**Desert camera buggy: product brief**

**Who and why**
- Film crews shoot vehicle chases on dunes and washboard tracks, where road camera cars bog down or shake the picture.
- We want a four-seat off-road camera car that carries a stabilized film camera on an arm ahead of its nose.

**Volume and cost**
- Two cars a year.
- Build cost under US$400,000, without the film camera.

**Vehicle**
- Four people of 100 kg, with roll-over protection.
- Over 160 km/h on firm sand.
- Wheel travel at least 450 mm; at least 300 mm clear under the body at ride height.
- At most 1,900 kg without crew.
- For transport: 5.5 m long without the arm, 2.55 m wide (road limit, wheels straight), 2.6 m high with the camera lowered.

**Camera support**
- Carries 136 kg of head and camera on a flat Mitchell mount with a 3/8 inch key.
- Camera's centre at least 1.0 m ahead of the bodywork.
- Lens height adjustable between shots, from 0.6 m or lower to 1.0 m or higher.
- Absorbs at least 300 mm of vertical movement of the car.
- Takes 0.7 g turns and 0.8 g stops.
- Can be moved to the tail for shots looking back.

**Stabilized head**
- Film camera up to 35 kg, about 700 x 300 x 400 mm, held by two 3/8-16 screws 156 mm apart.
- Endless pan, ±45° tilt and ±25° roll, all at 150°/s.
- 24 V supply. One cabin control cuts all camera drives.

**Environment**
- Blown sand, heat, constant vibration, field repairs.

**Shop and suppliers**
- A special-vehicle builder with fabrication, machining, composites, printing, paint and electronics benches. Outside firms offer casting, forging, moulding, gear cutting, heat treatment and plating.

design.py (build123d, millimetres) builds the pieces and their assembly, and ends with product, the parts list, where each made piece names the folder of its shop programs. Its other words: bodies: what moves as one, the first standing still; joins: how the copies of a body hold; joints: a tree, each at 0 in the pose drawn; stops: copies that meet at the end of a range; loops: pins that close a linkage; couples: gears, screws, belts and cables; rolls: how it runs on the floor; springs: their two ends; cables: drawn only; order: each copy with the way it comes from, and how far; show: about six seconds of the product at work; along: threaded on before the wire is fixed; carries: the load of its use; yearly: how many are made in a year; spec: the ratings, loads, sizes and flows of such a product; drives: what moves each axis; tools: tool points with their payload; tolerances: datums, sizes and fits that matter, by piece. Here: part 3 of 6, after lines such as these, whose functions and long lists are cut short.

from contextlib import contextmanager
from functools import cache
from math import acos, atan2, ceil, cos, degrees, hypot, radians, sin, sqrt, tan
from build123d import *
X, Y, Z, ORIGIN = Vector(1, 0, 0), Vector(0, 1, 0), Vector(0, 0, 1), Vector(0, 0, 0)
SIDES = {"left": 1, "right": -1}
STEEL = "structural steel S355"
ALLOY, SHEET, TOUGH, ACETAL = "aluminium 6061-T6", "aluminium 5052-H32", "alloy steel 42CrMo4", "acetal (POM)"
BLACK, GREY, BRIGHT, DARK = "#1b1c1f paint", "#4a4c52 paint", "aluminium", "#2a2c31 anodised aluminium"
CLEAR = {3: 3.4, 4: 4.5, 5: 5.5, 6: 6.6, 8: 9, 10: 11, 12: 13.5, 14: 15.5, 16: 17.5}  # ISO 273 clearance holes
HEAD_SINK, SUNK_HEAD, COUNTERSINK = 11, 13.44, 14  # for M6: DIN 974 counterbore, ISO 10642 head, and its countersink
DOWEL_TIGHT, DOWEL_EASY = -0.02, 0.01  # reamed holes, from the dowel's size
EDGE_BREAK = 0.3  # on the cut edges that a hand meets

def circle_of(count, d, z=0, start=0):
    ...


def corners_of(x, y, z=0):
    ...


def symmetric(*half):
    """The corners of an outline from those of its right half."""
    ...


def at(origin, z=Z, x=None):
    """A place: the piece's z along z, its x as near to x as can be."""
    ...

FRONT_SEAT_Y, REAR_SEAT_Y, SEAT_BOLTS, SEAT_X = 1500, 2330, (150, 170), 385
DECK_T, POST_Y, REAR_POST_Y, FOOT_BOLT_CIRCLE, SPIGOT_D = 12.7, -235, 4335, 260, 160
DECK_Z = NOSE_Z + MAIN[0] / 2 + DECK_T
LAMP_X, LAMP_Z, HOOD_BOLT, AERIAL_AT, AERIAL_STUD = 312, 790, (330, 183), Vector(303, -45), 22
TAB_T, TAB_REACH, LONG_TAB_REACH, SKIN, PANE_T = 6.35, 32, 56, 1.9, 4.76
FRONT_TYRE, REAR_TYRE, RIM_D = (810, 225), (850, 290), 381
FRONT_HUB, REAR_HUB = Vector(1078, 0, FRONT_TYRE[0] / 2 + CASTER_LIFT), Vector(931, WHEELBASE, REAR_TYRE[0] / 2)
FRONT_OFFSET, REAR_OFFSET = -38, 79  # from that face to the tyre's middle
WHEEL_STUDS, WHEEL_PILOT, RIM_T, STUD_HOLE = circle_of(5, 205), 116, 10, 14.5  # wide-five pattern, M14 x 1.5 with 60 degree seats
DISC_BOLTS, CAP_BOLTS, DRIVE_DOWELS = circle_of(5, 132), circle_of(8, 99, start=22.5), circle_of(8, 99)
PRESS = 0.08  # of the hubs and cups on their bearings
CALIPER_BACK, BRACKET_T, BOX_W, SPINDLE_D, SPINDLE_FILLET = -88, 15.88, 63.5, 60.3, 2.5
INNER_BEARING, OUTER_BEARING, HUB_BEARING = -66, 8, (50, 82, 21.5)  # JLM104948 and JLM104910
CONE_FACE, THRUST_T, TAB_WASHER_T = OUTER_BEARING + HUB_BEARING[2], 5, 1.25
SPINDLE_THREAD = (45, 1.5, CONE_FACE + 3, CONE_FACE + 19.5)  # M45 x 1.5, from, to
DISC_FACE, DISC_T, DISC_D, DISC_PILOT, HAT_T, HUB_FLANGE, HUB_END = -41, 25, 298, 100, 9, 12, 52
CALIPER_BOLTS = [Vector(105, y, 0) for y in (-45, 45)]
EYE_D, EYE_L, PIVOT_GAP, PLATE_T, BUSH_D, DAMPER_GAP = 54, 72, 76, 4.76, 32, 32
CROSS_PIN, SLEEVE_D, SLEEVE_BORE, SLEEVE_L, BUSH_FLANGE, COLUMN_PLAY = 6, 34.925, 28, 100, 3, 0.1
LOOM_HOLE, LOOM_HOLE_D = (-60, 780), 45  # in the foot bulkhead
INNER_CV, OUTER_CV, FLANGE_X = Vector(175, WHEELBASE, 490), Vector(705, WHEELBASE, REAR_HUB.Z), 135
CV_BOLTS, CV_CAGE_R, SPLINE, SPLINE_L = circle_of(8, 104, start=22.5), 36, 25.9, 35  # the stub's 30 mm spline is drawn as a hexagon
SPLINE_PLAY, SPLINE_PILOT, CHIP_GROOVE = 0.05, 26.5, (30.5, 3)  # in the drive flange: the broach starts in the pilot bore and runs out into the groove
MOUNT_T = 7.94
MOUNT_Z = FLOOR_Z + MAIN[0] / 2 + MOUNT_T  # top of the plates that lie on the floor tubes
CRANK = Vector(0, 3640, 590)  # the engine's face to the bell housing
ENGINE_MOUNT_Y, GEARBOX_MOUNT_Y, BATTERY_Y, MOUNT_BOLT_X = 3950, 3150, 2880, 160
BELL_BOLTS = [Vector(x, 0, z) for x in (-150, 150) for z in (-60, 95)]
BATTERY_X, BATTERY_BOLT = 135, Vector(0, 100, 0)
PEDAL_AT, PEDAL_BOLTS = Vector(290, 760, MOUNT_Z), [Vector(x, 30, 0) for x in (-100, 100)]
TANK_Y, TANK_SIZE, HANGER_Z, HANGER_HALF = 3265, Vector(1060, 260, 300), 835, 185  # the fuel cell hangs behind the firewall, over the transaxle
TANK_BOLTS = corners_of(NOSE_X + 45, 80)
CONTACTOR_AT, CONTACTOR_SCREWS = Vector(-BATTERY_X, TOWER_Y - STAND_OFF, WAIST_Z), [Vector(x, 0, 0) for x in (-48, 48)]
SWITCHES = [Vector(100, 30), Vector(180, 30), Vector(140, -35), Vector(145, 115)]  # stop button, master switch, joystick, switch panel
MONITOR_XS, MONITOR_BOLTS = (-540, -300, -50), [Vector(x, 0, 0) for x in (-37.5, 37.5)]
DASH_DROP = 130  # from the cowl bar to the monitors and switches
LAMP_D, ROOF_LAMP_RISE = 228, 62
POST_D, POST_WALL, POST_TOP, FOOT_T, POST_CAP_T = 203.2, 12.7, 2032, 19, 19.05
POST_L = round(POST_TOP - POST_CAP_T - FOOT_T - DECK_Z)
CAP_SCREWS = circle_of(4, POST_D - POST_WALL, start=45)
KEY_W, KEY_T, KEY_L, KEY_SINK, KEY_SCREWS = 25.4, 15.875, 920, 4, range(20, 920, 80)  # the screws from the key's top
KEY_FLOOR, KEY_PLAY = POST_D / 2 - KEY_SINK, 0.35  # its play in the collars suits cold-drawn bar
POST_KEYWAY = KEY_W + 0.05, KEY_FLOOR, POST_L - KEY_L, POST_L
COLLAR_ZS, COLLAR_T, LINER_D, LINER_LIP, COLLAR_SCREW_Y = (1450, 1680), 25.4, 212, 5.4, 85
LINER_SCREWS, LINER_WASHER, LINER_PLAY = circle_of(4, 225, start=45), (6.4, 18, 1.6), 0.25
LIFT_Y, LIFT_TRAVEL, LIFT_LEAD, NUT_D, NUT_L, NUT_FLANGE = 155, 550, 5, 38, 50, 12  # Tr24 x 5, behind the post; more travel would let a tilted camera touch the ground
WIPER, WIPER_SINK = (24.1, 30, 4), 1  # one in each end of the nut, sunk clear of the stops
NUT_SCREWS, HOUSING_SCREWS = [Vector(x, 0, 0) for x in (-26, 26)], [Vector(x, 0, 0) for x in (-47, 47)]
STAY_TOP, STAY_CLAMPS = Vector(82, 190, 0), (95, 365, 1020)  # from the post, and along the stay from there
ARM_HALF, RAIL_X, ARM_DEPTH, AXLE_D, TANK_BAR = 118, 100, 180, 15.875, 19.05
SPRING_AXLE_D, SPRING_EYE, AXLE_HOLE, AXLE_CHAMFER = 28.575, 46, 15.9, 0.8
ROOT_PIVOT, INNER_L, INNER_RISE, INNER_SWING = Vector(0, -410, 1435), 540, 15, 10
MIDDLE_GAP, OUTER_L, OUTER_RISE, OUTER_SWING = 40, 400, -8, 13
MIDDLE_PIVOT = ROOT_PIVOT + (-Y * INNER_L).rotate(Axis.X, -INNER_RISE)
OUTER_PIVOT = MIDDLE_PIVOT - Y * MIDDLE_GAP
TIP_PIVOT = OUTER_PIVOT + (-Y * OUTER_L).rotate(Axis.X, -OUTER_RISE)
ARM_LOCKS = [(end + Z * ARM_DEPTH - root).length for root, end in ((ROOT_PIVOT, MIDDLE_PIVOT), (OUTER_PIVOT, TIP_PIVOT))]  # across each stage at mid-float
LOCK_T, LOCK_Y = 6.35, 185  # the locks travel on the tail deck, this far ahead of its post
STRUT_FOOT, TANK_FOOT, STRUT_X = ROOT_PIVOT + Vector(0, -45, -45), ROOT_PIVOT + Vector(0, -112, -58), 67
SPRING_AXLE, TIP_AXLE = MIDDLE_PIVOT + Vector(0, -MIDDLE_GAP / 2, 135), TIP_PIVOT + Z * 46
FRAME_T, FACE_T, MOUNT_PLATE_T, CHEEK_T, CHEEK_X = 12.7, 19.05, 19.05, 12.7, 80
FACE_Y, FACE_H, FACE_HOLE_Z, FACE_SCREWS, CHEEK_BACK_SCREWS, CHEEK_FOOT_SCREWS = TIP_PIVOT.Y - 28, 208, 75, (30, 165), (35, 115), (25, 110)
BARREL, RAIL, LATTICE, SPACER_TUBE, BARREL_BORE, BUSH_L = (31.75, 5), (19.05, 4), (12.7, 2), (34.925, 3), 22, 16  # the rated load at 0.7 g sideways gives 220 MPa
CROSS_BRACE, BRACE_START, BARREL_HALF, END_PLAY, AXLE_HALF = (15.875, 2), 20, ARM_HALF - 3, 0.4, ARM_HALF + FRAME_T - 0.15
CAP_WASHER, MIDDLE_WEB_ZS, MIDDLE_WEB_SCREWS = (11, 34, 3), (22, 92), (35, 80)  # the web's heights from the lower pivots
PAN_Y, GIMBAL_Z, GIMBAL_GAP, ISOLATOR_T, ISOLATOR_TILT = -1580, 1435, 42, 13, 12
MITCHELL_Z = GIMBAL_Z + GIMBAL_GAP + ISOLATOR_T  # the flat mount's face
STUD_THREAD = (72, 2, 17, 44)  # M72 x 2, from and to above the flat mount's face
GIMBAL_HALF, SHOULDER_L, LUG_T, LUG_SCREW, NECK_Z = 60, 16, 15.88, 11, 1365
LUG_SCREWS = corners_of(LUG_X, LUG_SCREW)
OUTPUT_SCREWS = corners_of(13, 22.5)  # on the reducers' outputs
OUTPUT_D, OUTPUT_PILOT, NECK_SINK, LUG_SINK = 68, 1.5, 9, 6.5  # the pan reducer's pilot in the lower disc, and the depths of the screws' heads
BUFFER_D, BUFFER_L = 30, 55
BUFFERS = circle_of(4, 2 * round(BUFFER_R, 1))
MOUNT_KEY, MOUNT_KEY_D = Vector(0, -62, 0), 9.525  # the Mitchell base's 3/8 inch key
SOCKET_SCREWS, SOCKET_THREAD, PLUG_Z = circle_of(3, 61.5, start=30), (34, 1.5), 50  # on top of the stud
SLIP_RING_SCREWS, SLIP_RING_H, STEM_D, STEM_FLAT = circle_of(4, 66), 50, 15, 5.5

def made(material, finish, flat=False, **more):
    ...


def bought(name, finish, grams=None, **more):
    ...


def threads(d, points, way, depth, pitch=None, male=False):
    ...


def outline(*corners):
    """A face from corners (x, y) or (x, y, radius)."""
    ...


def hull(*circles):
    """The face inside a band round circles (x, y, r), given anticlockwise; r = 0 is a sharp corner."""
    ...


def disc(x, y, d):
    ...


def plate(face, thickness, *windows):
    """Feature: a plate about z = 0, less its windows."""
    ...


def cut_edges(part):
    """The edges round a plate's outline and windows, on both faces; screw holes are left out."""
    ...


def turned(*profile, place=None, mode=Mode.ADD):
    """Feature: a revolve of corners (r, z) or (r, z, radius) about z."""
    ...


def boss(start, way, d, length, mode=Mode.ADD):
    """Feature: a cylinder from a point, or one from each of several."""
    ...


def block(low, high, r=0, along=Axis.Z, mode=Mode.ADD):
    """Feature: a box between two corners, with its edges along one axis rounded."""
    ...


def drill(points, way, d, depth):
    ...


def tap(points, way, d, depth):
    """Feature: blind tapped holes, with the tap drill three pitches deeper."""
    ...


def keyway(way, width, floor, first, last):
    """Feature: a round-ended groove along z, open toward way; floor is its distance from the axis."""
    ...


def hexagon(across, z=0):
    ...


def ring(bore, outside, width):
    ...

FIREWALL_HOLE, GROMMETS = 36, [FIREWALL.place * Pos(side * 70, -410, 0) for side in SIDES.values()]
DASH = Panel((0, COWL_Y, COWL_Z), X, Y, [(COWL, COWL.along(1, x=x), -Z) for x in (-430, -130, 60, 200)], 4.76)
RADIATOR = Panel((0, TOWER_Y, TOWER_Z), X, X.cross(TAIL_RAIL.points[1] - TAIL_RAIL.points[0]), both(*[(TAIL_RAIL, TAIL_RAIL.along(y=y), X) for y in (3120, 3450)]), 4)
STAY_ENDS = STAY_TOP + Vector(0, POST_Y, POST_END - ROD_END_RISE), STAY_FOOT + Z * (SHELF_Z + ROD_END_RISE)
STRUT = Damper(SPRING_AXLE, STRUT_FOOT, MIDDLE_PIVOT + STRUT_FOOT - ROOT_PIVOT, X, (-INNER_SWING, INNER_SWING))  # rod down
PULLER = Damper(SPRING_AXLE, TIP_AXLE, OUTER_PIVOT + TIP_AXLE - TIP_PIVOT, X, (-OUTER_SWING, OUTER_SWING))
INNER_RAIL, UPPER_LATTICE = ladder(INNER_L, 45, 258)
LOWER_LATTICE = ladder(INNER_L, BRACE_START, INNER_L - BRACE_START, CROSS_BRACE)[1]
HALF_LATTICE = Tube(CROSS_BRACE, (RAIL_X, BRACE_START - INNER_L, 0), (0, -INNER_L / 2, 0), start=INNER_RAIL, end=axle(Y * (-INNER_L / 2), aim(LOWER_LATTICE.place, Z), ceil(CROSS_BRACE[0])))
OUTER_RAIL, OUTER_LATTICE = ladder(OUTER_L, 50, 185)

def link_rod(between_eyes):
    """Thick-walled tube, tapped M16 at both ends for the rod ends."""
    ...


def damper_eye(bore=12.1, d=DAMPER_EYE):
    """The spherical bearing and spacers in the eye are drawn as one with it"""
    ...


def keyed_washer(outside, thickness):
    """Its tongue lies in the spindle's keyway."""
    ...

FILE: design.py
@bought("tab washer MB9", "steel", 10)
def make_tab_washer():
    """Once the bearings are set, one tab is bent into a slot of the nut; the others are left out"""
    with BuildPart() as part:
        keyed_washer(56, TAB_WASHER_T)
        block((-31.5, -2.9, 0), (-27, 2.9, TAB_WASHER_T))
        block((-31.5, -2.9, 0), (-31.5 + TAB_WASHER_T, 2.9, 7))
    return part.part


@bought("shaft lock nut KM9, M45 x 1.5", "steel", 120, threads=threads(SPINDLE_THREAD[0], [ORIGIN], Z, 10, SPINDLE_THREAD[1]))
def make_spindle_nut():
    with BuildPart() as part:
        turned((SPINDLE_THREAD[0] / 2, 0), (28, 0), (32.5, 2.5), (32.5, 10), (SPINDLE_THREAD[0] / 2, 10))
        with PolarLocations(32.5, 4):
            Box(5, 6, 20, mode=Mode.SUBTRACT)
    return part.part


@made("steel C45", "blackened steel")
def make_hub():
    """Steel, so that the brake's heat leaves the cups tight."""
    seat, inner, outer = (HUB_BEARING[1] - PRESS) / 2, INNER_BEARING + HUB_BEARING[2], OUTER_BEARING
    barrel, nose = DISC_PILOT / 2 - 0.05, WHEEL_PILOT / 2 - 0.05
    with BuildPart() as part:
        turned(
            (seat + 1, INNER_BEARING), (barrel - 1, INNER_BEARING), (barrel, INNER_BEARING + 1), (barrel, -HUB_FLANGE, 1.5), (117, -HUB_FLANGE), (117, 0), (nose, 0, 1.5), (nose, HUB_END - 1), (nose - 1, HUB_END),
            (seat + 1, HUB_END), (seat, HUB_END - 1), (seat, outer), (37, outer), (37, inner), (seat, inner), (seat, INNER_BEARING + 1),
        )
        drill(WHEEL_STUDS, -Z, STUD_HOLE, HUB_FLANGE)
        drill(DISC_BOLTS, -Z, 10, HUB_FLANGE)
        tap([p + Z * HUB_END for p in CAP_BOLTS], -Z, 8, 18)
        drill([p + Z * HUB_END for p in DRIVE_DOWELS], -Z, 8 + DOWEL_TIGHT, 16)
    return part.part


@bought("knurled wheel stud M14 x 1.5 x 44, class 10.9", "blackened steel", 65, threads=threads(14, [Z * 32], -Z, 32, 1.5, True))
def make_wheel_stud():
    knurl = STUD_HOLE / 2 + 0.045  # as it sits; free, it is 0.3 over its hole
    with BuildPart() as part:
        turned((0, -HUB_FLANGE - 5), (11, -HUB_FLANGE - 5), (11, -HUB_FLANGE), (knurl, -HUB_FLANGE), (knurl, -2), (7, -1), (7, 31), (6, 32), (0, 32))
    return part.part


NUT_SEAT = (8, RIM_T - 4 / tan(radians(30))), (12, RIM_T)


@bought("wheel nut M14 x 1.5 with 60 degree cone", "zinc steel", 45, threads=threads(14, [Z * 26], -Z, 22, 1.5))
def make_wheel_nut():
    with BuildPart() as part:
        turned((0, NUT_SEAT[0][1]), *NUT_SEAT, (12, RIM_T + 2), (0, RIM_T + 2))
        extrude(hexagon(21, RIM_T + 2), 14, dir=Z)
        drill(ORIGIN, Z, 14, 26)
    return part.part


@bought("vented cast-iron brake disc 298 x 25 with hat, ground", "steel", 7600, material="cast iron")
def make_brake_disc():
    r, back, floor = DISC_D / 2, DISC_FACE - DISC_T, -HUB_FLANGE - HAT_T
    with BuildPart() as part:
        turned(
            (DISC_PILOT / 2, floor), (77, floor), (77, DISC_FACE - 7), (94, DISC_FACE - 7), (94, back), (r, back), (r, DISC_FACE), (83, DISC_FACE), (83, -HUB_FLANGE),
            (DISC_PILOT / 2 + 2, -HUB_FLANGE), (DISC_PILOT / 2, -HUB_FLANGE - 2),
        )
        with Locations(Z * (DISC_FACE - DISC_T / 2)), PolarLocations(120, 24):
            Box(70, 18, 8, mode=Mode.SUBTRACT)
        drill([p + Z * floor for p in DISC_BOLTS], Z, CLEAR[10], HAT_T)
    return part.part


@bought("four-piston brake caliper with pads", "#303236 paint", 2400, threads=threads(10, [p + Z * CALIPER_BACK for p in CALIPER_BOLTS], Z, 18))
def make_caliper():
    with BuildPart() as part:
        extrude(Pos(0, 0, CALIPER_BACK) * outline((90, -62, 8), (150, -62, 10), (170, 0, 120), (150, 62, 10), (90, 62, 8)), 68, dir=Z)
        drill(Z * (DISC_FACE - DISC_T - 0.5), Z, DISC_D + 4, DISC_T + 1)
        drill([p + Z * CALIPER_BACK for p in CALIPER_BOLTS], Z, 10, 18)
    return part.part


def hub_lid(high):
    turned((0, HUB_END), (57, HUB_END), (57, HUB_END + 10), (30, HUB_END + 10), (24, HUB_END + high), (0, HUB_END + high))
    drill([p + Z * HUB_END for p in CAP_BOLTS], Z, CLEAR[8], 10)


@made(ALLOY, BRIGHT)
def make_hub_cap():
    with BuildPart() as part:
        hub_lid(18)
    return part.part


def drive_flange_blank():
    pilot, mouth, floor = SPLINE_PILOT / 2, CHIP_GROOVE[0] / 2, HUB_END + SPLINE_L
    with BuildPart() as part:
        hub_lid(SPLINE_L + 5)
        turned((0, HUB_END), (mouth, HUB_END), (pilot, HUB_END + mouth - pilot), (pilot, floor), (0, floor), mode=Mode.SUBTRACT)
        drill(Z * HUB_END, Z, CLEAR[10], SPLINE_L + 5)
        drill([p + Z * HUB_END for p in DRIVE_DOWELS], Z, 8 + DOWEL_EASY, 10)
    return part.part


@made(TOUGH, "zinc steel")
def make_drive_flange():
    """Takes the half-shaft's stub. It is reamed for the dowels together with its hub, and stays with that hub."""
    with BuildPart() as part:
        add(drive_flange_blank())
        drill(Z * (HUB_END + SPLINE_L), -Z, *CHIP_GROOVE)
        extrude(hexagon(SPLINE + SPLINE_PLAY, HUB_END), SPLINE_L, dir=Z, mode=Mode.SUBTRACT)
    return part.part


def rim(width, offset):
    """A 15 inch beadlock rim; offset: from its bolting face to its middle."""
    r, a, b = RIM_D / 2, offset - width / 2, offset + width / 2
    with BuildPart() as part:
        turned(
            (WHEEL_PILOT / 2 + 2, 0), (125, 0), (r - 14, b - 48), (r - 14, a + 30), (r - 6, a + 6), (r + 4, a - 8), (r + 14, a - 8), (r + 14, a), (r, a), (r, b), (r + 19, b), (r + 19, b + 10),
            (r - 16, b + 10), (r - 16, b - 30), (121, RIM_T), (WHEEL_PILOT / 2, RIM_T), (WHEEL_PILOT / 2, 2),
        )
        for p in WHEEL_STUDS:
            turned((0, 0), (NUT_SEAT[0][0], 0), *NUT_SEAT, (0, RIM_T), place=Pos(p), mode=Mode.SUBTRACT)
        drill(circle_of(10, 296, -1, 18), Z, 30, b - 20)
        boss(circle_of(16, RIM_D + 4, b + 10), Z, 12, 5)
    return part.part


def tyre(d, width, rim_width, offset):
    """An all-terrain tyre: two staggered rows of slanted blocks between two rows of shoulder lugs."""
    r, bead, half, lugs = d / 2, RIM_D / 2, width / 2, 40
    wall = [(bead, rim_width / 2), (bead + 24, rim_width / 2), (bead + 60, half, 60), (r - 60, half, 90), (r - 11, half - 20, 28)]
    with BuildPart() as part:
        turned(*wall, *[(p[0], -p[1], *p[2:]) for p in reversed(wall)], place=Pos(0, 0, offset))
        pitch, w, blocks = 2 * r * sin(radians(180 / lugs)), (half - 22) / 2, []
        tread = Solid.make_cylinder(r, width, Plane((0, 0, -half), x_dir=-X, z_dir=Z))
        for row in (-1, 1):
            middle = outline((-0.5 * pitch, 3), (0.25 * pitch, 3), (0.12 * pitch, w / 2), (0.5 * pitch, w - 3), (-0.25 * pitch, w - 3), (-0.62 * pitch, w / 2))
            shoulder = outline((r - 58, half - 8), (r - 22, w + 3), (r - 1, w + 3), (r - 3, half - 24), (r - 20, half - 6), (r - 56, half - 1))
            for solid in (Solid.extrude(Plane.YZ.offset(r - 16) * middle, X * 18) & tread, Solid.extrude(Plane.XZ.offset(0.36 * pitch) * shoulder, Y * (0.72 * pitch)).rotate(Axis.Z, 180 / lugs)):
                solid = solid if row > 0 else solid.rotate(Axis.X, 180).rotate(Axis.Z, 180 / lugs)
                blocks += [Pos(0, 0, offset) * Rot(0, 0, 360 * k / lugs - 90) * solid for k in range(lugs)]
        add(blocks)
    return part.part


FRONT_WHEEL, REAR_WHEEL = "wheel 15 x 7 beadlock with all-terrain tyre 32 x 9", "wheel 15 x 9 beadlock with all-terrain tyre 33 x 11.5"


@bought(FRONT_WHEEL, BRIGHT, 9000)
def make_front_rim():
    return rim(178, FRONT_OFFSET)


@bought(FRONT_WHEEL, "black rubber", 23000, material="rubber")
def make_front_tyre():
    return tyre(*FRONT_TYRE, 178, FRONT_OFFSET)


@bought(REAR_WHEEL, BRIGHT, 10500)
def make_rear_rim():
    return rim(229, REAR_OFFSET)


@bought(REAR_WHEEL, "black rubber", 29000, material="rubber")
def make_rear_tyre():
    return tyre(*REAR_TYRE, 229, REAR_OFFSET)


# ---- Half-shafts: a splined shaft that plunges in its sleeve, between two constant-velocity joints

SHAFT_UNIT = "plunging half-shaft with two booted constant-velocity joints"
SHAFT_LENGTH, STUB_END = (OUTER_CV - INNER_CV).length, OUTER_CV.X - REAR_HUB.X - HUB_END - SPLINE_L


def cv_cup(back):
    turned((0, -back), (44, -back), (46, 10), (42, 12), (0, 12))
    add(Solid.make_sphere(36.05), mode=Mode.SUBTRACT)


def cv_star():
    """The joint's inner race, and its boot."""
    folds = [p for k in range(4) for p in ((22 - k, 62 + 18 * k), (38 - 4 * k, 71 + 18 * k, 3))]
    add(Solid.make_sphere(30))
    turned((0, 20), (13, 20), (13, 54), *folds, (18, 136), (0, 136))


@bought(SHAFT_UNIT, "steel", 2400)
def make_inner_cv_cup():
    back = INNER_CV.X - FLANGE_X
    with BuildPart() as part:
        cv_cup(back)
        boss(Z * -back, Z, 122, 3.5)
        turned((43, -back), (61, -back), (61, 8 - back), (43, 8 - back))
        drill([p - Z * back for p in CV_BOLTS], Z, CLEAR[8], 8)
    return part.part


@bought(SHAFT_UNIT, "steel", 3600, threads=threads(10, [Z * STUB_END], Z, 20))
def make_outer_cv_stub():
    with BuildPart() as part:
        cv_cup(42)
        boss(Z * -40, -Z, 30, -STUB_END - SPLINE_L - 41)
        extrude(hexagon(SPLINE, STUB_END), SPLINE_L + 2, dir=Z)
        drill(Z * STUB_END, Z, 10, 20)
    return part.part


@bought(SHAFT_UNIT, "steel", 190)
def make_cv_cage():
    with BuildPart() as part:
        Sphere(CV_CAGE_R)
        Sphere(30.05, mode=Mode.SUBTRACT)
        add(Solid.make_box(80, 80, 20, Plane((-40, -40, -10))), mode=Mode.INTERSECT)
    return part.part


@bought(SHAFT_UNIT, "black rubber", 2600)
def make_shaft_sleeve():
    with BuildPart() as part:
        cv_star()
        boss(Z * 130, Z, 36, 190)
        drill(Z * 140, Z, 27.1, 180)
    return part.part


@bought(SHAFT_UNIT, "black rubber", 2600)
def make_shaft():
    with BuildPart() as part:
        cv_star()
        boss(Z * 130, Z, 27, SHAFT_LENGTH - 130 - 160)
    return part.part


# ---- Mounts and bought units of the car


def mount(half, *holes):
    with BuildPart() as part:
        plate(outline(*symmetric((half[0], -half[1], 10), (*half, 10))), MOUNT_T, *holes)
        chamfer(cut_edges(part), EDGE_BREAK)
    return part.part


@made(STEEL, BLACK, flat=True)
def make_engine_mount():
    return mount((MOUNT_BOLT_X + 30, 45), *[disc(side * MOUNT_BOLT_X, 0, CLEAR[12]) for side in SIDES.values()])


@made(STEEL, BLACK, flat=True)
def make_tank_strap():
    return mount((TANK_BOLTS[0].X + 20, 20), *[disc(side * TANK_BOLTS[0].X, 0, CLEAR[8]) for side in SIDES.values()])


@made(STEEL, BLACK, flat=True)
def make_battery_tray():
    return mount((260, 115), *[disc(p.X, p.Y, 8) for p in corners_of(BATTERY_X + 40, BATTERY_BOLT.Y)], outline(*symmetric((55, -80, 20), (55, 80, 20))))


@made(STEEL, BLACK, flat=True)
def make_pedal_plate():
    with BuildPart() as part:
        plate(outline((-215, -60, 8), (245, -60, 8), (365, 70, 8), (-215, 70, 8)), MOUNT_T, *[disc(p.X, p.Y, 8) for p in PEDAL_BOLTS])
        chamfer(cut_edges(part), EDGE_BREAK)
    return part.part


def feet(y):
    """The tapped holes of a unit that stands on an engine mount, from the crankshaft's end."""
    return [Vector(side * MOUNT_BOLT_X, y - CRANK.Y, MOUNT_Z - CRANK.Z) for side in SIDES.values()]


ENGINE = "aluminium V8 petrol motor, 373 kW, 650 N m, with clutch, starter, alternator, steering pump, headers and silencers"


@bought(ENGINE, "#77797c paint", 250000, threads=threads(12, feet(ENGINE_MOUNT_Y), Z, 28) + threads(10, BELL_BOLTS, Y, 24))
def make_engine():
    length = 540
    with BuildPart() as part:
        vee = symmetric((110, -150), (150, -90), (150, 20), (265, 150), (290, 215, 15), (205, 305, 15), (140, 280), (70, 190))
        extrude(Plane.XZ * outline(*vee), length, dir=Y)
        block((-175, 0, -120), (175, 30, 150), 40, Axis.Y)
        block((-90, 40, 180), (90, length - 30, 345), 45, Axis.Y)  # inlet manifold
        boss(Vector(0, length - 40, 285), Y, 100, 70)
        boss(Vector(0, length + 25, 285), Y, 150, 130)  # air filter
        for (x, z), d in (((0, 160), 110), ((-185, 110), 120), ((185, 110), 110)):  # pulleys, alternator and pump
            boss(Vector(x, length - 1, z), Y, d, 55)
        for side, foot in zip(SIDES.values(), feet(ENGINE_MOUNT_Y)):
            block(foot - Vector(30, 40, 0), foot + Vector(30, 40, 100), 10)
            for y in (90, 210, 330, 450):  # headers
                boss(Vector(side * 215, y, 125), Vector(side * 1, 0, -0.2), 44, 150)
            boss(Vector(side * 375, 50, 95), Y, 90, 450)
            boss(Vector(side * 375, 470, 95), Y, 140, 200)
            boss(Vector(side * 375, 660, 95), Y, 70, 50)
        drill(feet(ENGINE_MOUNT_Y), Z, 12, 28)
        drill(BELL_BOLTS, Y, 10, 24)
        drill(ORIGIN, Y, 64.1, length)
        drill(Y * 59.9, Y, 150.2, 400.2)
    return part.part


@bought(ENGINE, "steel", 34000)
def make_crankshaft():
    """With the clutch's hub at one end and the belt pulley at the other."""
    with BuildPart() as part:
        turned((0, 1), (32, 1), (32, 60), (75, 60), (75, 460), (32, 460), (32, 545), (95, 545), (95, 594), (0, 594))
        extrude(hexagon(24.05), 40, dir=Z, mode=Mode.SUBTRACT)
    return part.part


GEARBOX_UNIT = "five-speed sequential transaxle gearbox with reverse, electric shift and locked differential, final drive 4.9:1"
OUTPUT_AT = Vector(0, INNER_CV.Y, INNER_CV.Z) - CRANK


@bought(GEARBOX_UNIT, BRIGHT, 82000, threads=threads(12, feet(GEARBOX_MOUNT_Y), Z, 28))
def make_transaxle():
    with BuildPart() as part:
        block((-175, -14, -120), (175, 0, 150), 40, Axis.Y)
        turned((0, 10), (130, 10), (130, 70), (95, 150), (0, 150), place=at(Z * 10, -Y))
        boss(OUTPUT_AT - X * 70, X, 210, 140)  # crown wheel
        boss(OUTPUT_AT - X * 118, X, 124, 236)
        block((-95, -620, -140), (95, -130, 85), 50, Axis.Y)
        for y in range(-580, -330, 60):  # ribs
            block((-103, y, -148), (103, y + 8, 93), 55, Axis.Y)
        foot = feet(GEARBOX_MOUNT_Y)[0]
        block((-foot.X - 25, foot.Y - 30, foot.Z), (foot.X + 25, foot.Y + 30, foot.Z + 40), 10)
        drill(feet(GEARBOX_MOUNT_Y), Z, 12, 28)
        drill(BELL_BOLTS, -Y, CLEAR[10], 14)
        drill(OUTPUT_AT - X * 118, X, 40.1, 236)
        drill(OUTPUT_AT - X * 15.05, X, 171, 30.1)
        drill(ORIGIN, -Y, 30.1, 420.05)
        drill(Y * -399.95, -Y, 44.1, 20.1)
    return part.part


@bought(GEARBOX_UNIT, "steel", 2400)
def make_input_shaft():
    with BuildPart() as part:
        turned((0, -420), (22, -420), (22, -400), (15, -400), (15, 0), (0, 0))
        extrude(hexagon(24), 36, dir=Z)  # the clutch spline
    return part.part


@bought(GEARBOX_UNIT, "steel", 9500, threads=[t for k in (1, -1) for t in threads(8, [p + Z * (k * FLANGE_X) for p in CV_BOLTS], Z * -k, 14)])
def make_output_shaft():
    """The crown wheel between the two output flanges."""
    half = [(0, FLANGE_X), (61, FLANGE_X), (61, FLANGE_X - 14), (20, FLANGE_X - 14), (20, 15), (84, 15)]
    with BuildPart() as part:
        turned(*half, *[(r, -z) for r, z in reversed(half)])
        for k in (1, -1):
            drill([p + Z * (k * FLANGE_X) for p in CV_BOLTS], Z * -k, 8, 14)
    return part.part


@bought("radiator 640 x 480 with two fans 12 V 150 W", BRIGHT, 19000)
def make_radiator():
    with BuildPart() as part:
        plate(outline(*symmetric((325, 80, 8), (325, 540, 8))), RADIATOR.thickness, *RADIATOR.holes())
        block((-280, 85, 1), (280, 535, 62), 10)
        for x in (-140, 140):
            turned((0, 60), (128, 60), (128, 95), (120, 95), (120, 68), (45, 68), (45, 110), (0, 110), place=Pos(x, 310, 0))
    return part.part


@bought("fuel cell 75 l in its steel case, full, with pump and roll-over vent valve", "#2b2e34 paint", 74000, threads=threads(8, TANK_BOLTS, Z, 20))
def make_fuel_cell():
    x, y, z = TANK_SIZE
    with BuildPart() as part:
        block((-x / 2, -y / 2, 0), (x / 2, y / 2, z), 20, Axis.X)
        boss(Vector(x / 2 - 80, 0, z - 1), Z, 90, 40)  # filler
        drill(TANK_BOLTS, Z, 8, 20)
    return part.part


def battery():
    with BuildPart() as part:
        block((-115, -85, 0), (115, 85, 185), 12)
        block((25, -112, 0), (55, 112, 8))
        boss([Vector(x, 55, 184) for x in (-85, 85)], Z, 18, 18)
        drill([Vector(40, k * BATTERY_BOLT.Y, 0) for k in (-1, 1)], Z, CLEAR[8], 8)
    return part.part


@bought("sealed starter battery 12 V 70 Ah with 250 A terminal fuse and hold-down", "black plastic", 21000)
def make_starter_battery():
    return battery()


@bought("film battery 24 V 40 Ah with isolating charger, 60 A fuse and hold-down", "black plastic", 22000)
def make_film_battery():
    return battery()


@bought("sealed two-pole DC contactor 24 V 100 A with 2 A coil fuse", "black plastic", 750, threads=threads(6, CONTACTOR_SCREWS, Y, 12))
def make_contactor():
    with BuildPart() as part:
        block((-58, 0, -15), (58, 14, 15), 6, Axis.Y)
        block((-38, 0, -35), (38, 65, 35), 8, Axis.Y)
        drill(CONTACTOR_SCREWS, Y, 6, 12)
    return part.part

@bought("pedal box with two brake master cylinders, clutch and throttle", "#303236 paint", 4800)
def make_pedal_box():
    with BuildPart() as part:
        block((-115, -50, 0), (115, 45, 8), 8)
        block((-85, -45, 7), (85, 10, 70), 6)
        for x in (-70, 0, 70):
            extrude(Plane.YZ.offset(x - 5) * outline((-15, 60), (5, 60), (-15, 230), (-30, 230)), 10, dir=X)
            block((x - 25, -20, 185), (x + 25, -8, 260), 8, Axis.Y)
            boss(Vector(x * 0.8, -44, 40), -Y, 32, 90)
        drill(PEDAL_BOLTS, Z, CLEAR[8], 8)
    return part.part


@bought("suspension seat with five-point harness", "#202226 plastic", 15000, threads=threads(8, corners_of(*SEAT_BOLTS), Z, 16))
def make_seat():
    with BuildPart() as part:
        for x in (-SEAT_BOLTS[0], SEAT_BOLTS[0]):
            block((x - 15, -200, 0), (x + 15, 200, 130))
        shell = outline((-225, 110, 20), (215, 95, 60), (372, 1000, 30), (300, 1012, 30), (150, 215, 70), (-225, 250, 40))
        extrude(Plane.YZ * shell, 205, dir=X, both=True)
        shoulders = [Plane.XZ * outline((side * 110, 1020), (side * 215, 760), (side * 215, 1020)) for side in SIDES.values()]
        extrude(shoulders, 400, dir=Y, mode=Mode.SUBTRACT)
        bolster = outline((-210, 135, 15), (195, 125, 45), (295, 700, 30), (185, 665, 45), (60, 340, 90), (-210, 295, 40))
        for x in (-245, 190):
            extrude(Plane.YZ.offset(x) * bolster, 55, dir=X)
        drill(corners_of(*SEAT_BOLTS), Z, 8, 16)
    return part.part


@made(SHEET, BLACK, flat=True)
def make_dash():
    mounts = [disc(x + p.X, y + DASH_DROP, CLEAR[4]) for x, y, _ in [*[(x, 0, 0) for x in MONITOR_XS], SWITCHES[3]] for p in MONITOR_BOLTS]
    with BuildPart() as part:
        plate(outline((-650, 30, 20), (-520, -15, 20), (230, -15, 10), (230, 285, 15), (60, 285, 15), (60, 210, 15), (-650, 210, 20)), DASH.thickness, *DASH.holes(), *mounts, *[disc(p.X, p.Y + DASH_DROP, 22.3) for p in SWITCHES])
        chamfer(cut_edges(part), EDGE_BREAK)
    return part.part


@bought("video monitor 9 inch 12 V 15 W with UHF tuner, VESA 75", "black plastic", 1300, threads=threads(4, MONITOR_BOLTS, Z, 8))
def make_monitor():
    with BuildPart() as part:
        block((-112, -75, 0), (112, 75, 40), 8)
        block((-100, -60, 38), (100, 60, 40), mode=Mode.SUBTRACT)
        drill(MONITOR_BOLTS, Z, 4, 8)
    return part.part


def panel_switch(*knob):
    with BuildPart() as part:
        turned((0, -45), (11.1, -45), (11.1, 0), (15, 0), (15, 8), *knob)
    return part.part


@bought("latching stop button 22 mm, 24 V 6 A, with panel clip", "red plastic", 90)
def make_stop_button():
    return panel_switch((8, 8), (8, 18), (20, 18), (20, 28, 6), (0, 30))


@bought("master switch 22 mm, 12 V 250 A, with ignition and alternator cut-out contacts and panel clip", "black plastic", 140)
def make_master_switch():
    return panel_switch((10, 8), (8, 32), (0, 32))


@bought("three-axis joystick 22 mm, 12 V, CAN, with panel clip", "black plastic", 160)
def make_joystick():
    return panel_switch((5, 8), (5, 30), (14, 38), (14, 62, 8), (0, 62))


@bought("switch panel 12 V with ignition, starter and shift switches and seven circuit breakers, 5 to 40 A", "black plastic", 600, threads=threads(4, MONITOR_BOLTS, Z, 8))
def make_switch_panel():
    with BuildPart() as part:
        block((-75, -32, 0), (75, 32, 40), 5)
        boss(ORIGIN, -Z, 22.2, 45)  # its terminals
        boss([Vector(x, -14, 40) for x in range(-60, 61, 20)], Z, 9, 10)
        boss([Vector(x, 13, 40) for x in (-50, 0, 50)], Z, 18, 14)
        drill(MONITOR_BOLTS, Z, 4, 8)
    return part.part


def grommet(hole, wall, bore):
    r, half = hole / 2, wall / 2
    with BuildPart() as part:
        turned((bore / 2, -half - 2), (r + 1.5, -half - 2), (r + 1.5, -half), (r, -half), (r, half), (r + 3, half), (r + 3, half + 2), (bore / 2, half + 2))
    return part.part


@bought("rubber grommet 36 x 28", "black rubber", material="rubber EPDM")
def make_firewall_grommet():
    return grommet(FIREWALL_HOLE, SKIN, 28)


@bought("rubber grommet 45 x 36", "black rubber", material="rubber EPDM")
def make_bulkhead_grommet():
    return grommet(LOOM_HOLE_D, PLATE_T, 36)


NOSE_LAMP = "driving lamp 9 inch 12 V 100 W"
LAMP_STEM = DECK_Z - DECK_T - LAMP_Z


@bought(NOSE_LAMP, "black plastic", 1300, threads=threads(10, [Vector(0, LAMP_STEM, -30)], -Y, 20))
def make_lamp_bowl():
    with BuildPart() as part:
        turned((0, -105), (50, -105, 30), (LAMP_D / 2 - 6, -45, 60), (LAMP_D / 2 - 6, -12), (0, -12))
        boss(Vector(0, 90, -30), Y, 26, LAMP_STEM - 90)
        drill(Vector(0, LAMP_STEM, -30), -Y, 10, 20)
    return part.part


@bought(NOSE_LAMP, "#a3202a plastic", 200)
def make_lamp_rim():
    with BuildPart() as part:
        turned((94, -12), (LAMP_D / 2, -12), (LAMP_D / 2, 14, 8), (94, 14, 3))
    return part.part


@bought(NOSE_LAMP, "chrome", 600)
def make_lamp_lens():
    with BuildPart() as part:
        turned((0, -12), (94, -12), (94, 10), (80, 10), (30, -8, 60), (18, -8), (18, 10, 6), (0, 10))
    return part.part


@bought("oval roof lamp 12 V 55 W", "chrome", 900, threads=threads(8, [Vector(0, -ROOF_LAMP_RISE, -25)], Y, 14))
def make_roof_lamp():
    with BuildPart() as part:
        for z, f in ((-75, 0.4), (-45, 0.85), (0, 1), (14, 0.9)):
            with BuildSketch(Plane.XY.offset(z)):
                Ellipse(90 * f, 54 * f)
        loft(ruled=True)
        boss(Vector(0, -ROOF_LAMP_RISE, -25), Y, 26, 30)
        drill(Vector(0, -ROOF_LAMP_RISE, -25), Y, 8, 14)
    return part.part


@bought("UHF whip antenna with M8 stud and coax socket", "blackened steel", 45, threads=threads(8, [ORIGIN], -Z, 12, male=True))
def make_deck_antenna():
    with BuildPart() as part:
        turned((0, -AERIAL_STUD), (3, -AERIAL_STUD), (3, -12), (4, -12), (4, 0), (14, 0), (14, 6), (5, 16), (2, 22), (1.5, 120), (0, 120))
    return part.part


# ---- Posts and carriage


@made(ALLOY, "#27323f anodised aluminium")
def make_post():
    with BuildPart() as part:
        turned((POST_D / 2 - POST_WALL, 0), (POST_D / 2, 0), (POST_D / 2, POST_L), (POST_D / 2 - POST_WALL, POST_L))
        keyway(Y, *POST_KEYWAY)
        tap([p + Z * POST_L for p in CAP_SCREWS], -Z, 5, 14)
        drill([Vector(0, KEY_FLOOR, POST_L - z) for z in KEY_SCREWS], -Y, 6, POST_WALL)
    return part.part


@made(ALLOY, "#27323f anodised aluminium")
def make_post_foot():
    inside = POST_D / 2 - POST_WALL - 0.2
    with BuildPart() as part:
        turned((70, -10), (SPIGOT_D / 2 - 1, -10), (SPIGOT_D / 2, -9), (SPIGOT_D / 2, 0), (145, 0), (145, FOOT_T - 1), (144, FOOT_T), (inside, FOOT_T), (inside, FOOT_T + 9), (inside - 1, FOOT_T + 10), (70, FOOT_T + 10))
        drill(circle_of(8, FOOT_BOLT_CIRCLE, 0, 22.5), Z, CLEAR[12], FOOT_T)
    return part.part


@made(ALLOY, DARK, flat=True)
def make_post_cap():
    with BuildPart() as part:
        fork = hull((0, LIFT_Y, 13), (0, LIFT_Y + 80, 13))
        plate(hull((0, 0, POST_D / 2), (STAY_TOP.X, STAY_TOP.Y, 16), (-50, STAY_TOP.Y, 16)), POST_CAP_T, fork, *[disc(p.X, p.Y, CLEAR[5]) for p in CAP_SCREWS])
        chamfer(cut_edges(part), EDGE_BREAK)
        drill([p + Vector(0, LIFT_Y, -POST_CAP_T / 2) for p in HOUSING_SCREWS], Z, 8, POST_CAP_T)
        drill(STAY_TOP - Z * (POST_CAP_T / 2), Z, 12, POST_CAP_T)
    return part.part


@made(SHEET, BLACK, flat=True)
def make_post_lid():
    with BuildPart() as part:
        plate(disc(0, 0, POST_D + 10), PLATE_T, *[disc(p.X, p.Y, CLEAR[5]) for p in CAP_SCREWS])
    return part.part


@made("stainless steel 304", "steel")
def make_post_key():
    """The rated load at 0.7 g sideways puts 12 kN on it: 28 MPa in the collars, and 23 on the keyseat's wall."""
    with BuildPart() as part:
        block((-KEY_W / 2, 0, -KEY_L), (KEY_W / 2, KEY_T, 0))
        with Locations(*[at((0, KEY_T, -z), Y) for z in KEY_SCREWS]):
            CounterSinkHole(CLEAR[6] / 2, COUNTERSINK / 2, KEY_T, 90)
    return part.part


@bought("ISO10642 M6x25", "zinc steel")
def make_key_screw():
    with BuildPart() as part:
        turned((0, -25), (3, -25), (3, 3 - SUNK_HEAD / 2), (SUNK_HEAD / 2, 0), (0, 0))
        extrude(hexagon(4), 2.8, dir=-Z, mode=Mode.SUBTRACT)
    return part.part


@made(ALLOY, DARK, flat=True)
def make_collar():
    with BuildPart() as part:
        slot = outline(*symmetric(((KEY_W + KEY_PLAY) / 2, 90), ((KEY_W + KEY_PLAY) / 2, KEY_FLOOR + KEY_T + 6.5, 6)))
        fork = hull((0, LIFT_Y, NUT_D / 2 + 0.1), (0, LIFT_Y + 80, NUT_D / 2 + 0.1))
        edge = outline(*symmetric((ARM_HALF, -ARM_HALF, 15), (ARM_HALF, ARM_HALF, 15), (48, LIFT_Y + 32, 15)))
        plate(edge, COLLAR_T, disc(0, 0, POST_D + 2), slot, fork)
        drill(Z * (LINER_LIP - COLLAR_T / 2), Z, LINER_D, COLLAR_T)
        drill([p + Vector(0, LIFT_Y, -COLLAR_T / 2) for p in NUT_SCREWS], Z, 5, COLLAR_T)
        for side in SIDES.values():
            tap([Vector(side * ARM_HALF, k * COLLAR_SCREW_Y, 0) for k in (-1, 1)], X * -side, 8, 20)
        tap([p + Z * (COLLAR_T / 2) for p in LINER_SCREWS], -Z, 6, 13)
        drill(Vector(-ARM_HALF, 0, 2), X, 10, ARM_HALF - LINER_D / 2 + 1)
    return part.part


@made(ACETAL, "black plastic", flat=True)
def make_liner():
    """A split ring, cut to suit the post as measured; the clamp screw squeezes it onto the post."""
    with BuildPart() as part:
        plate(disc(0, 0, LINER_D - LINER_PLAY), COLLAR_T - LINER_LIP, disc(0, 0, POST_D + LINER_PLAY), outline(*symmetric((KEY_W / 2 + 2.5, 90), (KEY_W / 2 + 2.5, 120))))
    return part.part


@bought("large washer ISO 7093, M6", "zinc steel", 3)
def make_liner_washer():
    return ring(*LINER_WASHER)


LIFT_UNIT = "lead screw Tr24 x 5 with bronze nut, two wipers, stop collar and thrust bearing block"


@bought(LIFT_UNIT, "steel", 2900)
def make_lift_screw():
    low = -POST_CAP_T - NUT_L - LIFT_TRAVEL  # from the cap's top
    with BuildPart() as part:
        turned((0, low - 15), (17, low - 15), (17, low), (12, low), (12, 60), (22, 60), (22, 80), (8, 80), (8, 175), (0, 175))
        drill(Vector(-10, 0, 155), X, CROSS_PIN, 20)
    return part.part


@bought(LIFT_UNIT, "brass", 500)
def make_lift_nut():
    top, seat, depth = NUT_L - NUT_FLANGE, WIPER[1] / 2, WIPER[2] + WIPER_SINK
    with BuildPart() as part:
        turned(
            (12.05, top - depth), (seat, top - depth), (seat, top), (NUT_D / 2, top), (NUT_D / 2, 0), (33, 0), (33, -NUT_FLANGE),
            (seat, -NUT_FLANGE), (seat, depth - NUT_FLANGE), (12.05, depth - NUT_FLANGE),
        )
        drill(NUT_SCREWS, -Z, CLEAR[5], NUT_FLANGE)
        drill([p - Z * 6 for p in NUT_SCREWS], -Z, 9.5, NUT_FLANGE)
    return part.part


@bought(LIFT_UNIT, "black plastic", 1)
def make_lift_wiper():
    """Its lip, which follows the thread, is left out"""
    bore, outside, width = WIPER
    return ring(bore, outside + 0.09, width)  # pressed into the nut


@bought(LIFT_UNIT, "#3a4350 paint", 1900)
def make_lift_block():
    with BuildPart() as part:
        block((-58, -20, 0), (58, 20, 12), 8)
        block((-35, -35, 0), (35, 35, 135), 6)
        turned((0, 0), (12.05, 0), (12.05, 59.95), (22.1, 59.95), (22.1, 80.05), (8.05, 80.05), (8.05, 135), (0, 135), mode=Mode.SUBTRACT)
        drill(HOUSING_SCREWS, Z, CLEAR[8], 12)
    return part.part


@bought("star hand wheel 80, bore 16, with 1/2 inch square drive", "chrome", 300)
def make_hand_wheel():
    """The bare arm is wound by hand; with the head on it takes 14 N m, and a ratchet."""
    with BuildPart() as part:
        turned((8.02, 0), (16, 0), (16, 18), (40, 24, 5), (40, 42, 8), (0, 46), (0, 30), (8.02, 30))
        drill(circle_of(6, 92), Z, 26, 50)
        drill(Vector(-20, 0, 10), X, CROSS_PIN, 40)
        block((-6.4, -6.4, 33), (6.4, 6.4, 46), mode=Mode.SUBTRACT)
    return part.part


@made(STEEL, BLACK)
def make_stay():
    return link_rod((STAY_ENDS[1] - STAY_ENDS[0]).length)


# ---- Sprung arm. Side plates are drawn in the car's y and z, from their lower pivot


def beside(point, pivot):
    return point.Y - pivot.Y, point.Z - pivot.Z


def axle_holes(pivot, *points):
    """The links' axles, and last a spring's, pass right through the side plates."""
    return [disc(*beside(p, pivot), AXLE_HOLE) for p in points[:-1]] + [disc(*beside(points[-1], pivot), SPRING_AXLE_D + 0.075)]


ROOT_AXLES = [ROOT_PIVOT, ROOT_PIVOT + Z * ARM_DEPTH, STRUT_FOOT]
MIDDLE_AXLES = [p + Z * z for p in (MIDDLE_PIVOT, OUTER_PIVOT) for z in (0, ARM_DEPTH)] + [SPRING_AXLE]
TIP_AXLES = [TIP_PIVOT, TIP_PIVOT + Z * ARM_DEPTH, TIP_AXLE]
MIDDLE_SCREWS = [MIDDLE_PIVOT + Vector(0, -MIDDLE_GAP / 2, z) for z in MIDDLE_WEB_SCREWS]
COLLAR_SCREWS = [Vector(0, POST_Y + k * COLLAR_SCREW_Y, z) for k in (-1, 1) for z in COLLAR_ZS]
CLAMP_SCREWS = [Vector(0, POST_Y, z + 2) for z in COLLAR_ZS]
FACE_Z = MITCHELL_Z + MOUNT_PLATE_T
FACE_EDGE_SCREWS = [Vector(0, FACE_Y - FACE_T / 2, FACE_Z + z) for z in FACE_SCREWS]


@made(ALLOY, DARK, flat=True)
def make_root_plate():
    with BuildPart() as part:
        edge = outline((282, -8, 10), (282, 265, 10), (60, 265, 20), (-24, 205, 25), (-24, -5, 25), (-132, -38, 12), (-132, -76, 12), (-20, -76, 20), (60, -8, 30))
        holes = [disc(*beside(p, ROOT_PIVOT), d) for points, d in ((COLLAR_SCREWS, CLEAR[8]), ([*CLAMP_SCREWS, TANK_FOOT], CLEAR[10])) for p in points]
        plate(edge, FRAME_T, *holes, *axle_holes(ROOT_PIVOT, *ROOT_AXLES))
    return part.part


@made(ALLOY, BRIGHT, flat=True)
def make_middle_plate():
    with BuildPart() as part:
        edge = hull((0, 0, 19), (0, ARM_DEPTH, 19), (-MIDDLE_GAP, ARM_DEPTH, 19), (-MIDDLE_GAP, 0, 19))
        plate(edge, FRAME_T, *axle_holes(MIDDLE_PIVOT, *MIDDLE_AXLES), *[disc(*beside(p, MIDDLE_PIVOT), CLEAR[8]) for p in MIDDLE_SCREWS])
    return part.part


@made(ALLOY, DARK, flat=True)
def make_middle_web():
    """Spaces the middle plates and keeps them square."""
    low, high = MIDDLE_WEB_ZS
    with BuildPart() as part:
        plate(outline(*symmetric((ARM_HALF, low, 2), (ARM_HALF, high, 2))), FACE_T, *[disc(x, (low + high) / 2, 40) for x in (-60, 0, 60)])
        for side in SIDES.values():
            tap([Vector(side * ARM_HALF, z, 0) for z in MIDDLE_WEB_SCREWS], X * -side, 8, 22)
    return part.part


@made(ALLOY, BRIGHT, flat=True)
def make_tip_plate():
    front, top = FACE_Y - FACE_T - 3 - TIP_PIVOT.Y, FACE_Z + FACE_H - TIP_PIVOT.Z
    with BuildPart() as part:
        edge = outline((25, -22, 15), (25, top, 15), (front, top, 4), (front, -22, 4))
        plate(edge, FRAME_T, *axle_holes(TIP_PIVOT, *TIP_AXLES), *[disc(*beside(p, TIP_PIVOT), CLEAR[8]) for p in FACE_EDGE_SCREWS])
    return part.part


@made(ALLOY, DARK, flat=True)
def make_face_plate():
    with BuildPart() as part:
        holes = [disc(side * CHEEK_X, z, CLEAR[8]) for side in SIDES.values() for z in CHEEK_BACK_SCREWS]
        plate(outline(*symmetric((ARM_HALF, 0, 2), (ARM_HALF, FACE_H, 2))), FACE_T, *holes, disc(0, FACE_HOLE_Z, 50))
        for side in SIDES.values():
            tap([Vector(side * ARM_HALF, z, 0) for z in FACE_SCREWS], X * -side, 8, 22)
        tap(Y * FACE_H, -Y, 8, 14)
        drill(Vector(35, FACE_H - 35, -FACE_T / 2), Z, 8, FACE_T)
    return part.part


@made(ALLOY, BRIGHT, flat=True)
def make_cheek():
    with BuildPart() as part:
        plate(outline((0, 0, 2), (0, 150, 2), (-55, 150, 10), (-100, 70, 30), (-190, 30, 10), (-190, 0, 2)), CHEEK_T)
        tap([Y * z for z in CHEEK_BACK_SCREWS], -X, 8, 18)
        tap([X * -y for y in CHEEK_FOOT_SCREWS], Y, 8, 18)
    return part.part


CHEEK_FEET = [Vector(side * CHEEK_X, FACE_Y - FACE_T - y - PAN_Y, 0) for side in SIDES.values() for y in CHEEK_FOOT_SCREWS]


@made(ALLOY, DARK, flat=True)
def make_mount_plate():
    """The flat Mitchell mount with its 3/8 inch keyway, drawn face up."""
    back = FACE_Y - PAN_Y
    with BuildPart() as part:
        edge = hull((0, 0, 108), (100, back - 8, 8), (-100, back - 8, 8))
        slot = hull(*[(0, MOUNT_KEY.Y + y, MOUNT_KEY_D / 2 + 0.04) for y in (-10, 10)])
        plate(edge, MOUNT_PLATE_T, disc(0, 0, STUD_THREAD[0] + 0.3), slot, *[disc(p.X, p.Y, CLEAR[8]) for p in CHEEK_FEET])
        drill([p + Z * (MOUNT_PLATE_T / 2) for p in CHEEK_FEET], -Z, 15, 9)
    return part.part


@bought("whip antenna 2.4 GHz with M8 stud", "white plastic", 150, threads=threads(8, [ORIGIN], -Z, 12, male=True))
def make_antenna():
    with BuildPart() as part:
        turned((0, -12), (4, -12), (4, 0), (15, 0), (15, 25), (9, 50), (8, 330, 6), (0, 330))
    return part.part


@bought("spring pressure gauge 40 with M8 stud", "chrome", 90, threads=threads(8, [ORIGIN], -Z, 12, male=True))
def make_gauge():
    with BuildPart() as part:
        turned((0, -12), (4, -12), (4, 0), (20, 0), (20, 20, 5), (0, 22))
    return part.part


def tapped_bar(d):
    """A little shorter than the frame is wide, so that its cap washers clamp the side plates."""
    with BuildPart() as part:
        Cylinder(d / 2, 2 * AXLE_HALF)
        chamfer(part.edges().filter_by(GeomType.CIRCLE), AXLE_CHAMFER)
        for end in (1, -1):
            tap(Z * (end * AXLE_HALF), Z * -end, 10, 20)
    return part.part


@made(TOUGH, "steel")
def make_axle():
    return tapped_bar(AXLE_D)


@made(TOUGH, "steel")
def make_spring_axle():
    return tapped_bar(SPRING_AXLE_D)


@made(STEEL, "zinc steel", flat=True)
def make_arm_lock():
    """Screwed across a stage of the arm, to two axle ends on the right, before the head comes off. Its outer holes suit the inner stage, the middle one the outer stage."""
    half = ARM_LOCKS[0] / 2
    with BuildPart() as part:
        plate(hull((-half, 0, 12.7), (half, 0, 12.7)), LOCK_T, *[disc(x, 0, CLEAR[10]) for x in (-half, ARM_LOCKS[1] - half, half)])
        chamfer(cut_edges(part), EDGE_BREAK)
    return part.part


@bought("large washer DIN 440, M10", "zinc steel", 19)
def make_cap_washer():
    return ring(*CAP_WASHER)


def spacer(length):
    """Keeps the springs' eyes in place on their axles."""
    with BuildPart() as part:
        Cylinder(SPACER_TUBE[0] / 2, length)
        Cylinder(SPACER_TUBE[0] / 2 - SPACER_TUBE[1], length, mode=Mode.SUBTRACT)
    return part.part


@made(ALLOY, DARK)
def make_axle_spacer():
    return spacer(STRUT_X - DAMPER_GAP)


@made(ALLOY, DARK)
def make_long_spacer():
    return spacer(2 * STRUT_X - DAMPER_GAP)


@made(STEEL, BLACK)
def make_link_barrel():
    half = BARREL_HALF
    with BuildPart() as part:
        turned((BARREL[0] / 2 - BARREL[1], -half), (BARREL[0] / 2, -half), (BARREL[0] / 2, half), (BARREL[0] / 2 - BARREL[1], half))
        for end in (1, -1):
            drill(Z * (end * half), Z * -end, BARREL_BORE, BUSH_L + 2)
    return part.part


@bought("flanged bronze bush 5/8 inch x 22 x 16, sealed", "brass", 35)
def make_link_bush():
    flange = ARM_HALF - BARREL_HALF - END_PLAY / 2
    with BuildPart() as part:
        turned((7.97, -BUSH_L), (BARREL_BORE / 2 + 0.025, -BUSH_L), (BARREL_BORE / 2 + 0.025, 0), (14, 0), (14, flange), (7.97, flange))
    return part.part


@made(STEEL, BLACK)
def make_inner_rail():
    return INNER_RAIL.build()


@made(STEEL, BLACK)
def make_upper_lattice():
    return UPPER_LATTICE.build()


@made(STEEL, BLACK)
def make_lower_lattice():
    return LOWER_LATTICE.build()


@made(STEEL, BLACK)
def make_half_lattice():
    return HALF_LATTICE.build()


@made(STEEL, BLACK)
def make_outer_rail():
    return OUTER_RAIL.build()


@made(STEEL, BLACK)
def make_outer_lattice():
    return OUTER_LATTICE.build()


def spring_can(spring, d, start, end):
    """The cylinder of a gas spring; its piston meets both ends of the bore."""
    stroke, r = spring.long - spring.short, d / 2
    turned((0, 12), (11, 12), (11, start), (r, start + 8), (r, end - 6), (r - 6, end), (7.05, end), (7.05, end - 15), (r - 4, end - 15), (r - 4, end - 27 - stroke), (0, end - 27 - stroke))
    damper_eye(SPRING_AXLE_D + 0.1, SPRING_EYE)


def spring_rod(spring, d, end):
    piston = spring.long - end + 15
    with BuildPart() as part:
        turned((0, 12), (7, 12), (7, piston), (d / 2 - 4.1, piston), (d / 2 - 4.1, piston + 12), (0, piston + 12))
        damper_eye(SPRING_AXLE_D + 0.1, SPRING_EYE)
    return part.part


# Both kinds are pumped up to suit the load: at the rated 136 kg each strut pushes 2.6 kN (42 bar), and the other spring pulls 7.9 kN (21 bar).
# Their gas rooms are small, so that the arm centres itself: the struts' pistons drive +-35 cm3 of oil against 160 cm3 of gas, the other piston sweeps +-65 of 200 cm3.
# Each stage so lifts 1.3 times its load at the bottom of its travel and 0.8 times at the top.
STRUT_UNIT = "oil-damped hydropneumatic gas spring strut, bore 28, with end cushions, adjustable 1 to 3.5 kN"
PULLER_UNIT = "oil-damped traction gas spring strut, bore 70, 0.2 l of gas at mid-stroke, with end cushions, adjustable 3 to 10 kN"
STRUT_CAN, PULLER_CAN = (36, 300), (78, 215)  # diameter, and the gland's distance from the eye


@bought(STRUT_UNIT, BLACK, 800)
def make_strut_cylinder():
    with BuildPart() as part:
        spring_can(STRUT, STRUT_CAN[0], 30, STRUT_CAN[1])
    return part.part


@bought(STRUT_UNIT, "blackened steel", 500)
def make_strut_rod():
    return spring_rod(STRUT, *STRUT_CAN)


@bought(PULLER_UNIT, "#b01c26 anodised aluminium", 1400)
def make_air_spring():
    with BuildPart() as part:
        spring_can(PULLER, PULLER_CAN[0], 70, PULLER_CAN[1])
        boss(Vector(-42, 0, PULLER_CAN[1] - 14), Z, 38, 80)  # damping reservoir
    return part.part


@bought(PULLER_UNIT, "chrome", 450)
def make_air_spring_rod():
    return spring_rod(PULLER, *PULLER_CAN)


@made(ALLOY, DARK)
def make_reservoir_bar():
    with BuildPart() as part:
        Box(2 * ARM_HALF, TANK_BAR, TANK_BAR)
        for side in SIDES.values():
            tap(X * (side * ARM_HALF), X * -side, 10, 20)
        drill(Z * (TANK_BAR / 2), -Z, CLEAR[10], TANK_BAR)
    return part.part


@bought("piston accumulator 0.9 l for the struts, 200 bar, filled with oil to leave 0.16 l of gas", "#a31c24 anodised aluminium", 1300, threads=threads(10, [ORIGIN], Z, 18))
def make_gas_reservoir():
    with BuildPart() as part:
        turned((0, 0), (22, 0), (22, 22), (45, 22, 8), (45, 200, 14), (10, 200), (10, 212), (0, 212))
        drill(ORIGIN, Z, 10, 18)
    return part.part


# ---- Disc isolator


@made(ALLOY, DARK, threads=threads(STUD_THREAD[0], [Z * STUD_THREAD[3]], -Z, STUD_THREAD[3] - STUD_THREAD[2], STUD_THREAD[1], True))
def make_upper_disc():
    (d, _, first, last), under = STUD_THREAD, -ISOLATOR_T
    with BuildPart() as part:
        turned(
            (27, under), (158, under), (160, under - 14.5), (160.5, under - 15), (165.5, under - 15), (166, under - 14.5), (166, -10.5), (165.5, -10),
            (105, 0), (d / 2, 0), (d / 2, first - 5), (d / 2 - 1.5, first - 5), (d / 2 - 1.5, first),
            (d / 2, first), (d / 2, last - 1.5), (d / 2 - 1.5, last), (27, last),
        )
        drill(LUG_SCREWS, -Z, CLEAR[6], ISOLATOR_T)
        drill(LUG_SCREWS, -Z, HEAD_SINK, LUG_SINK)
        drill(MOUNT_KEY, -Z, 9.5, ISOLATOR_T)
        drill([p + Z * under for p in BUFFERS], Z, 8, ISOLATOR_T)
        tap([p + Z * last for p in SOCKET_SCREWS], -Z, 3, 9)
    return part.part


@bought("dowel pin 3/8 x 3/4 inch", "steel", 11)
def make_mount_key():
    with BuildPart() as part:
        boss(Z * -12, Z, MOUNT_KEY_D, 19.05)
        chamfer(part.edges().filter_by(GeomType.CIRCLE), 0.8)
    return part.part


@bought("progressive rubber buffer 30 x 55 with M8 stud", "black rubber", 55, material="rubber NR", threads=threads(8, [ORIGIN], Z, 8, male=True))
def make_buffer():
    with BuildPart() as part:
        turned((0, -BUFFER_L), (BUFFER_D / 2, -BUFFER_L), (BUFFER_D / 2, 0), (4, 0), (4, 8), (0, 8))
    return part.part


@bought("keyed hybrid socket, 2 x 60 A, 6 signals, 3 coax, with flange", "blackened steel", 120, threads=threads(SOCKET_THREAD[0], [Z * 20], -Z, 12, SOCKET_THREAD[1], True))
def make_head_socket():
    """The castle nut passes over it."""
    with BuildPart() as part:
        turned((0, -22), (18, -22), (18, 0), (34, 0), (34, 3), (SOCKET_THREAD[0] / 2, 3), (SOCKET_THREAD[0] / 2, 20), (14, 20), (14, 6), (0, 6))
        block((-1.5, -15, 6), (1.5, -12, 20))
        drill(SOCKET_SCREWS, Z, CLEAR[3], 3)
    return part.part


@bought("keyed hybrid elbow plug, 2 x 60 A, 6 signals, 3 coax, with coupling nut", "blackened steel", 160, threads=threads(SOCKET_THREAD[0], [Z * 10], Z, 10, SOCKET_THREAD[1]))
def make_head_plug():
    """Its coupling nut is drawn as one with it"""
    with BuildPart() as part:
        turned((0, 7), (13.9, 7), (13.9, 20), (SOCKET_THREAD[0] / 2, 20), (SOCKET_THREAD[0] / 2, 10), (21, 10), (21, 28), (17, 28), (17, PLUG_Z + 18, 8), (0, PLUG_Z + 18))
        block((-1.6, -15, 7), (1.6, -11.9, 20), mode=Mode.SUBTRACT)
        boss(Z * PLUG_Z, Y, 27, 40)
    return part.part


@made(ALLOY, "#8a7d6e anodised aluminium")
def make_lower_disc():
    neck, pilot = NECK_Z - GIMBAL_Z + GIMBAL_GAP, OUTPUT_D / 2 + 0.02
    with BuildPart() as part:
        turned((11, neck), (pilot, neck), (pilot, neck - OUTPUT_PILOT), (40, neck - OUTPUT_PILOT), (40, -ISOLATOR_T), (100, -ISOLATOR_T), (148, -6), (190, 14, 20), (190, 37.5), (189.5, 38), (184.5, 38), (184, 37.5), (182, 18), (144, 0), (11, 0))
        drill([p.rotate(Axis.Z, 90) for p in LUG_SCREWS], -Z, CLEAR[6], ISOLATOR_T)
        drill(OUTPUT_SCREWS, -Z, CLEAR[6], -neck)
        drill(OUTPUT_SCREWS, -Z, HEAD_SINK, NECK_SINK)
        tap(SLIP_RING_SCREWS, -Z, 4, 10)
        drill(circle_of(8, 236, start=22.5), -Z, 38, ISOLATOR_T)
    return part.part


@bought("high-damping microcellular polyurethane foam spring ring 282 x 190 x 120, modulus 0.15 MPa, loss factor 0.5", "#a51f24 plastic", 900, material="foam")
def make_foam_ring():
    with BuildPart() as part:  # it is drawn as it sits, squeezed by 30%
        add(ring(190, 282, 2 * GIMBAL_GAP + 0.4))
        drill(BUFFERS, Z, BUFFER_D + 10, 3 * GIMBAL_GAP)
    return part.part


@bought("castle nut M72 x 2", DARK, 380, threads=threads(72, [ORIGIN], Z, 22, 2))
def make_castle_nut():
    with BuildPart() as part:
        turned((36, 0), (56, 0), (56, 22), (36, 22))
        drill(circle_of(6, 116), Z, 18, 22)
    return part.part


@made(STEEL, "zinc steel", flat=True)
def make_gimbal_ring():
    with BuildPart() as part:
        plate(outline(*symmetric((GIMBAL_HALF, -GIMBAL_HALF, 42), (GIMBAL_HALF, GIMBAL_HALF, 42))), 25.4, disc(0, 0, 88))
        for way in (X, -X, Y, -Y):
            drill(way * GIMBAL_HALF, -way, 10, 18)
    return part.part


@made(ALLOY, BRIGHT, flat=True)
def make_gimbal_lug():
    with BuildPart() as part:
        plate(hull((0, 0, 20), (18, GIMBAL_GAP - 2, 2), (-18, GIMBAL_GAP - 2, 2)), LUG_T, disc(0, 0, 22))
        drill(Z * (LUG_T / 2), -Z, 27.98, 8)
        tap([Vector(k * LUG_SCREW, GIMBAL_GAP, 0) for k in (-1, 1)], -Y, 6, 16)
    return part.part


@bought("ball bearing 6001-2RS", "steel", 7)
def make_bearing_inner_ring():
    return ring(12, 17.1, 8)
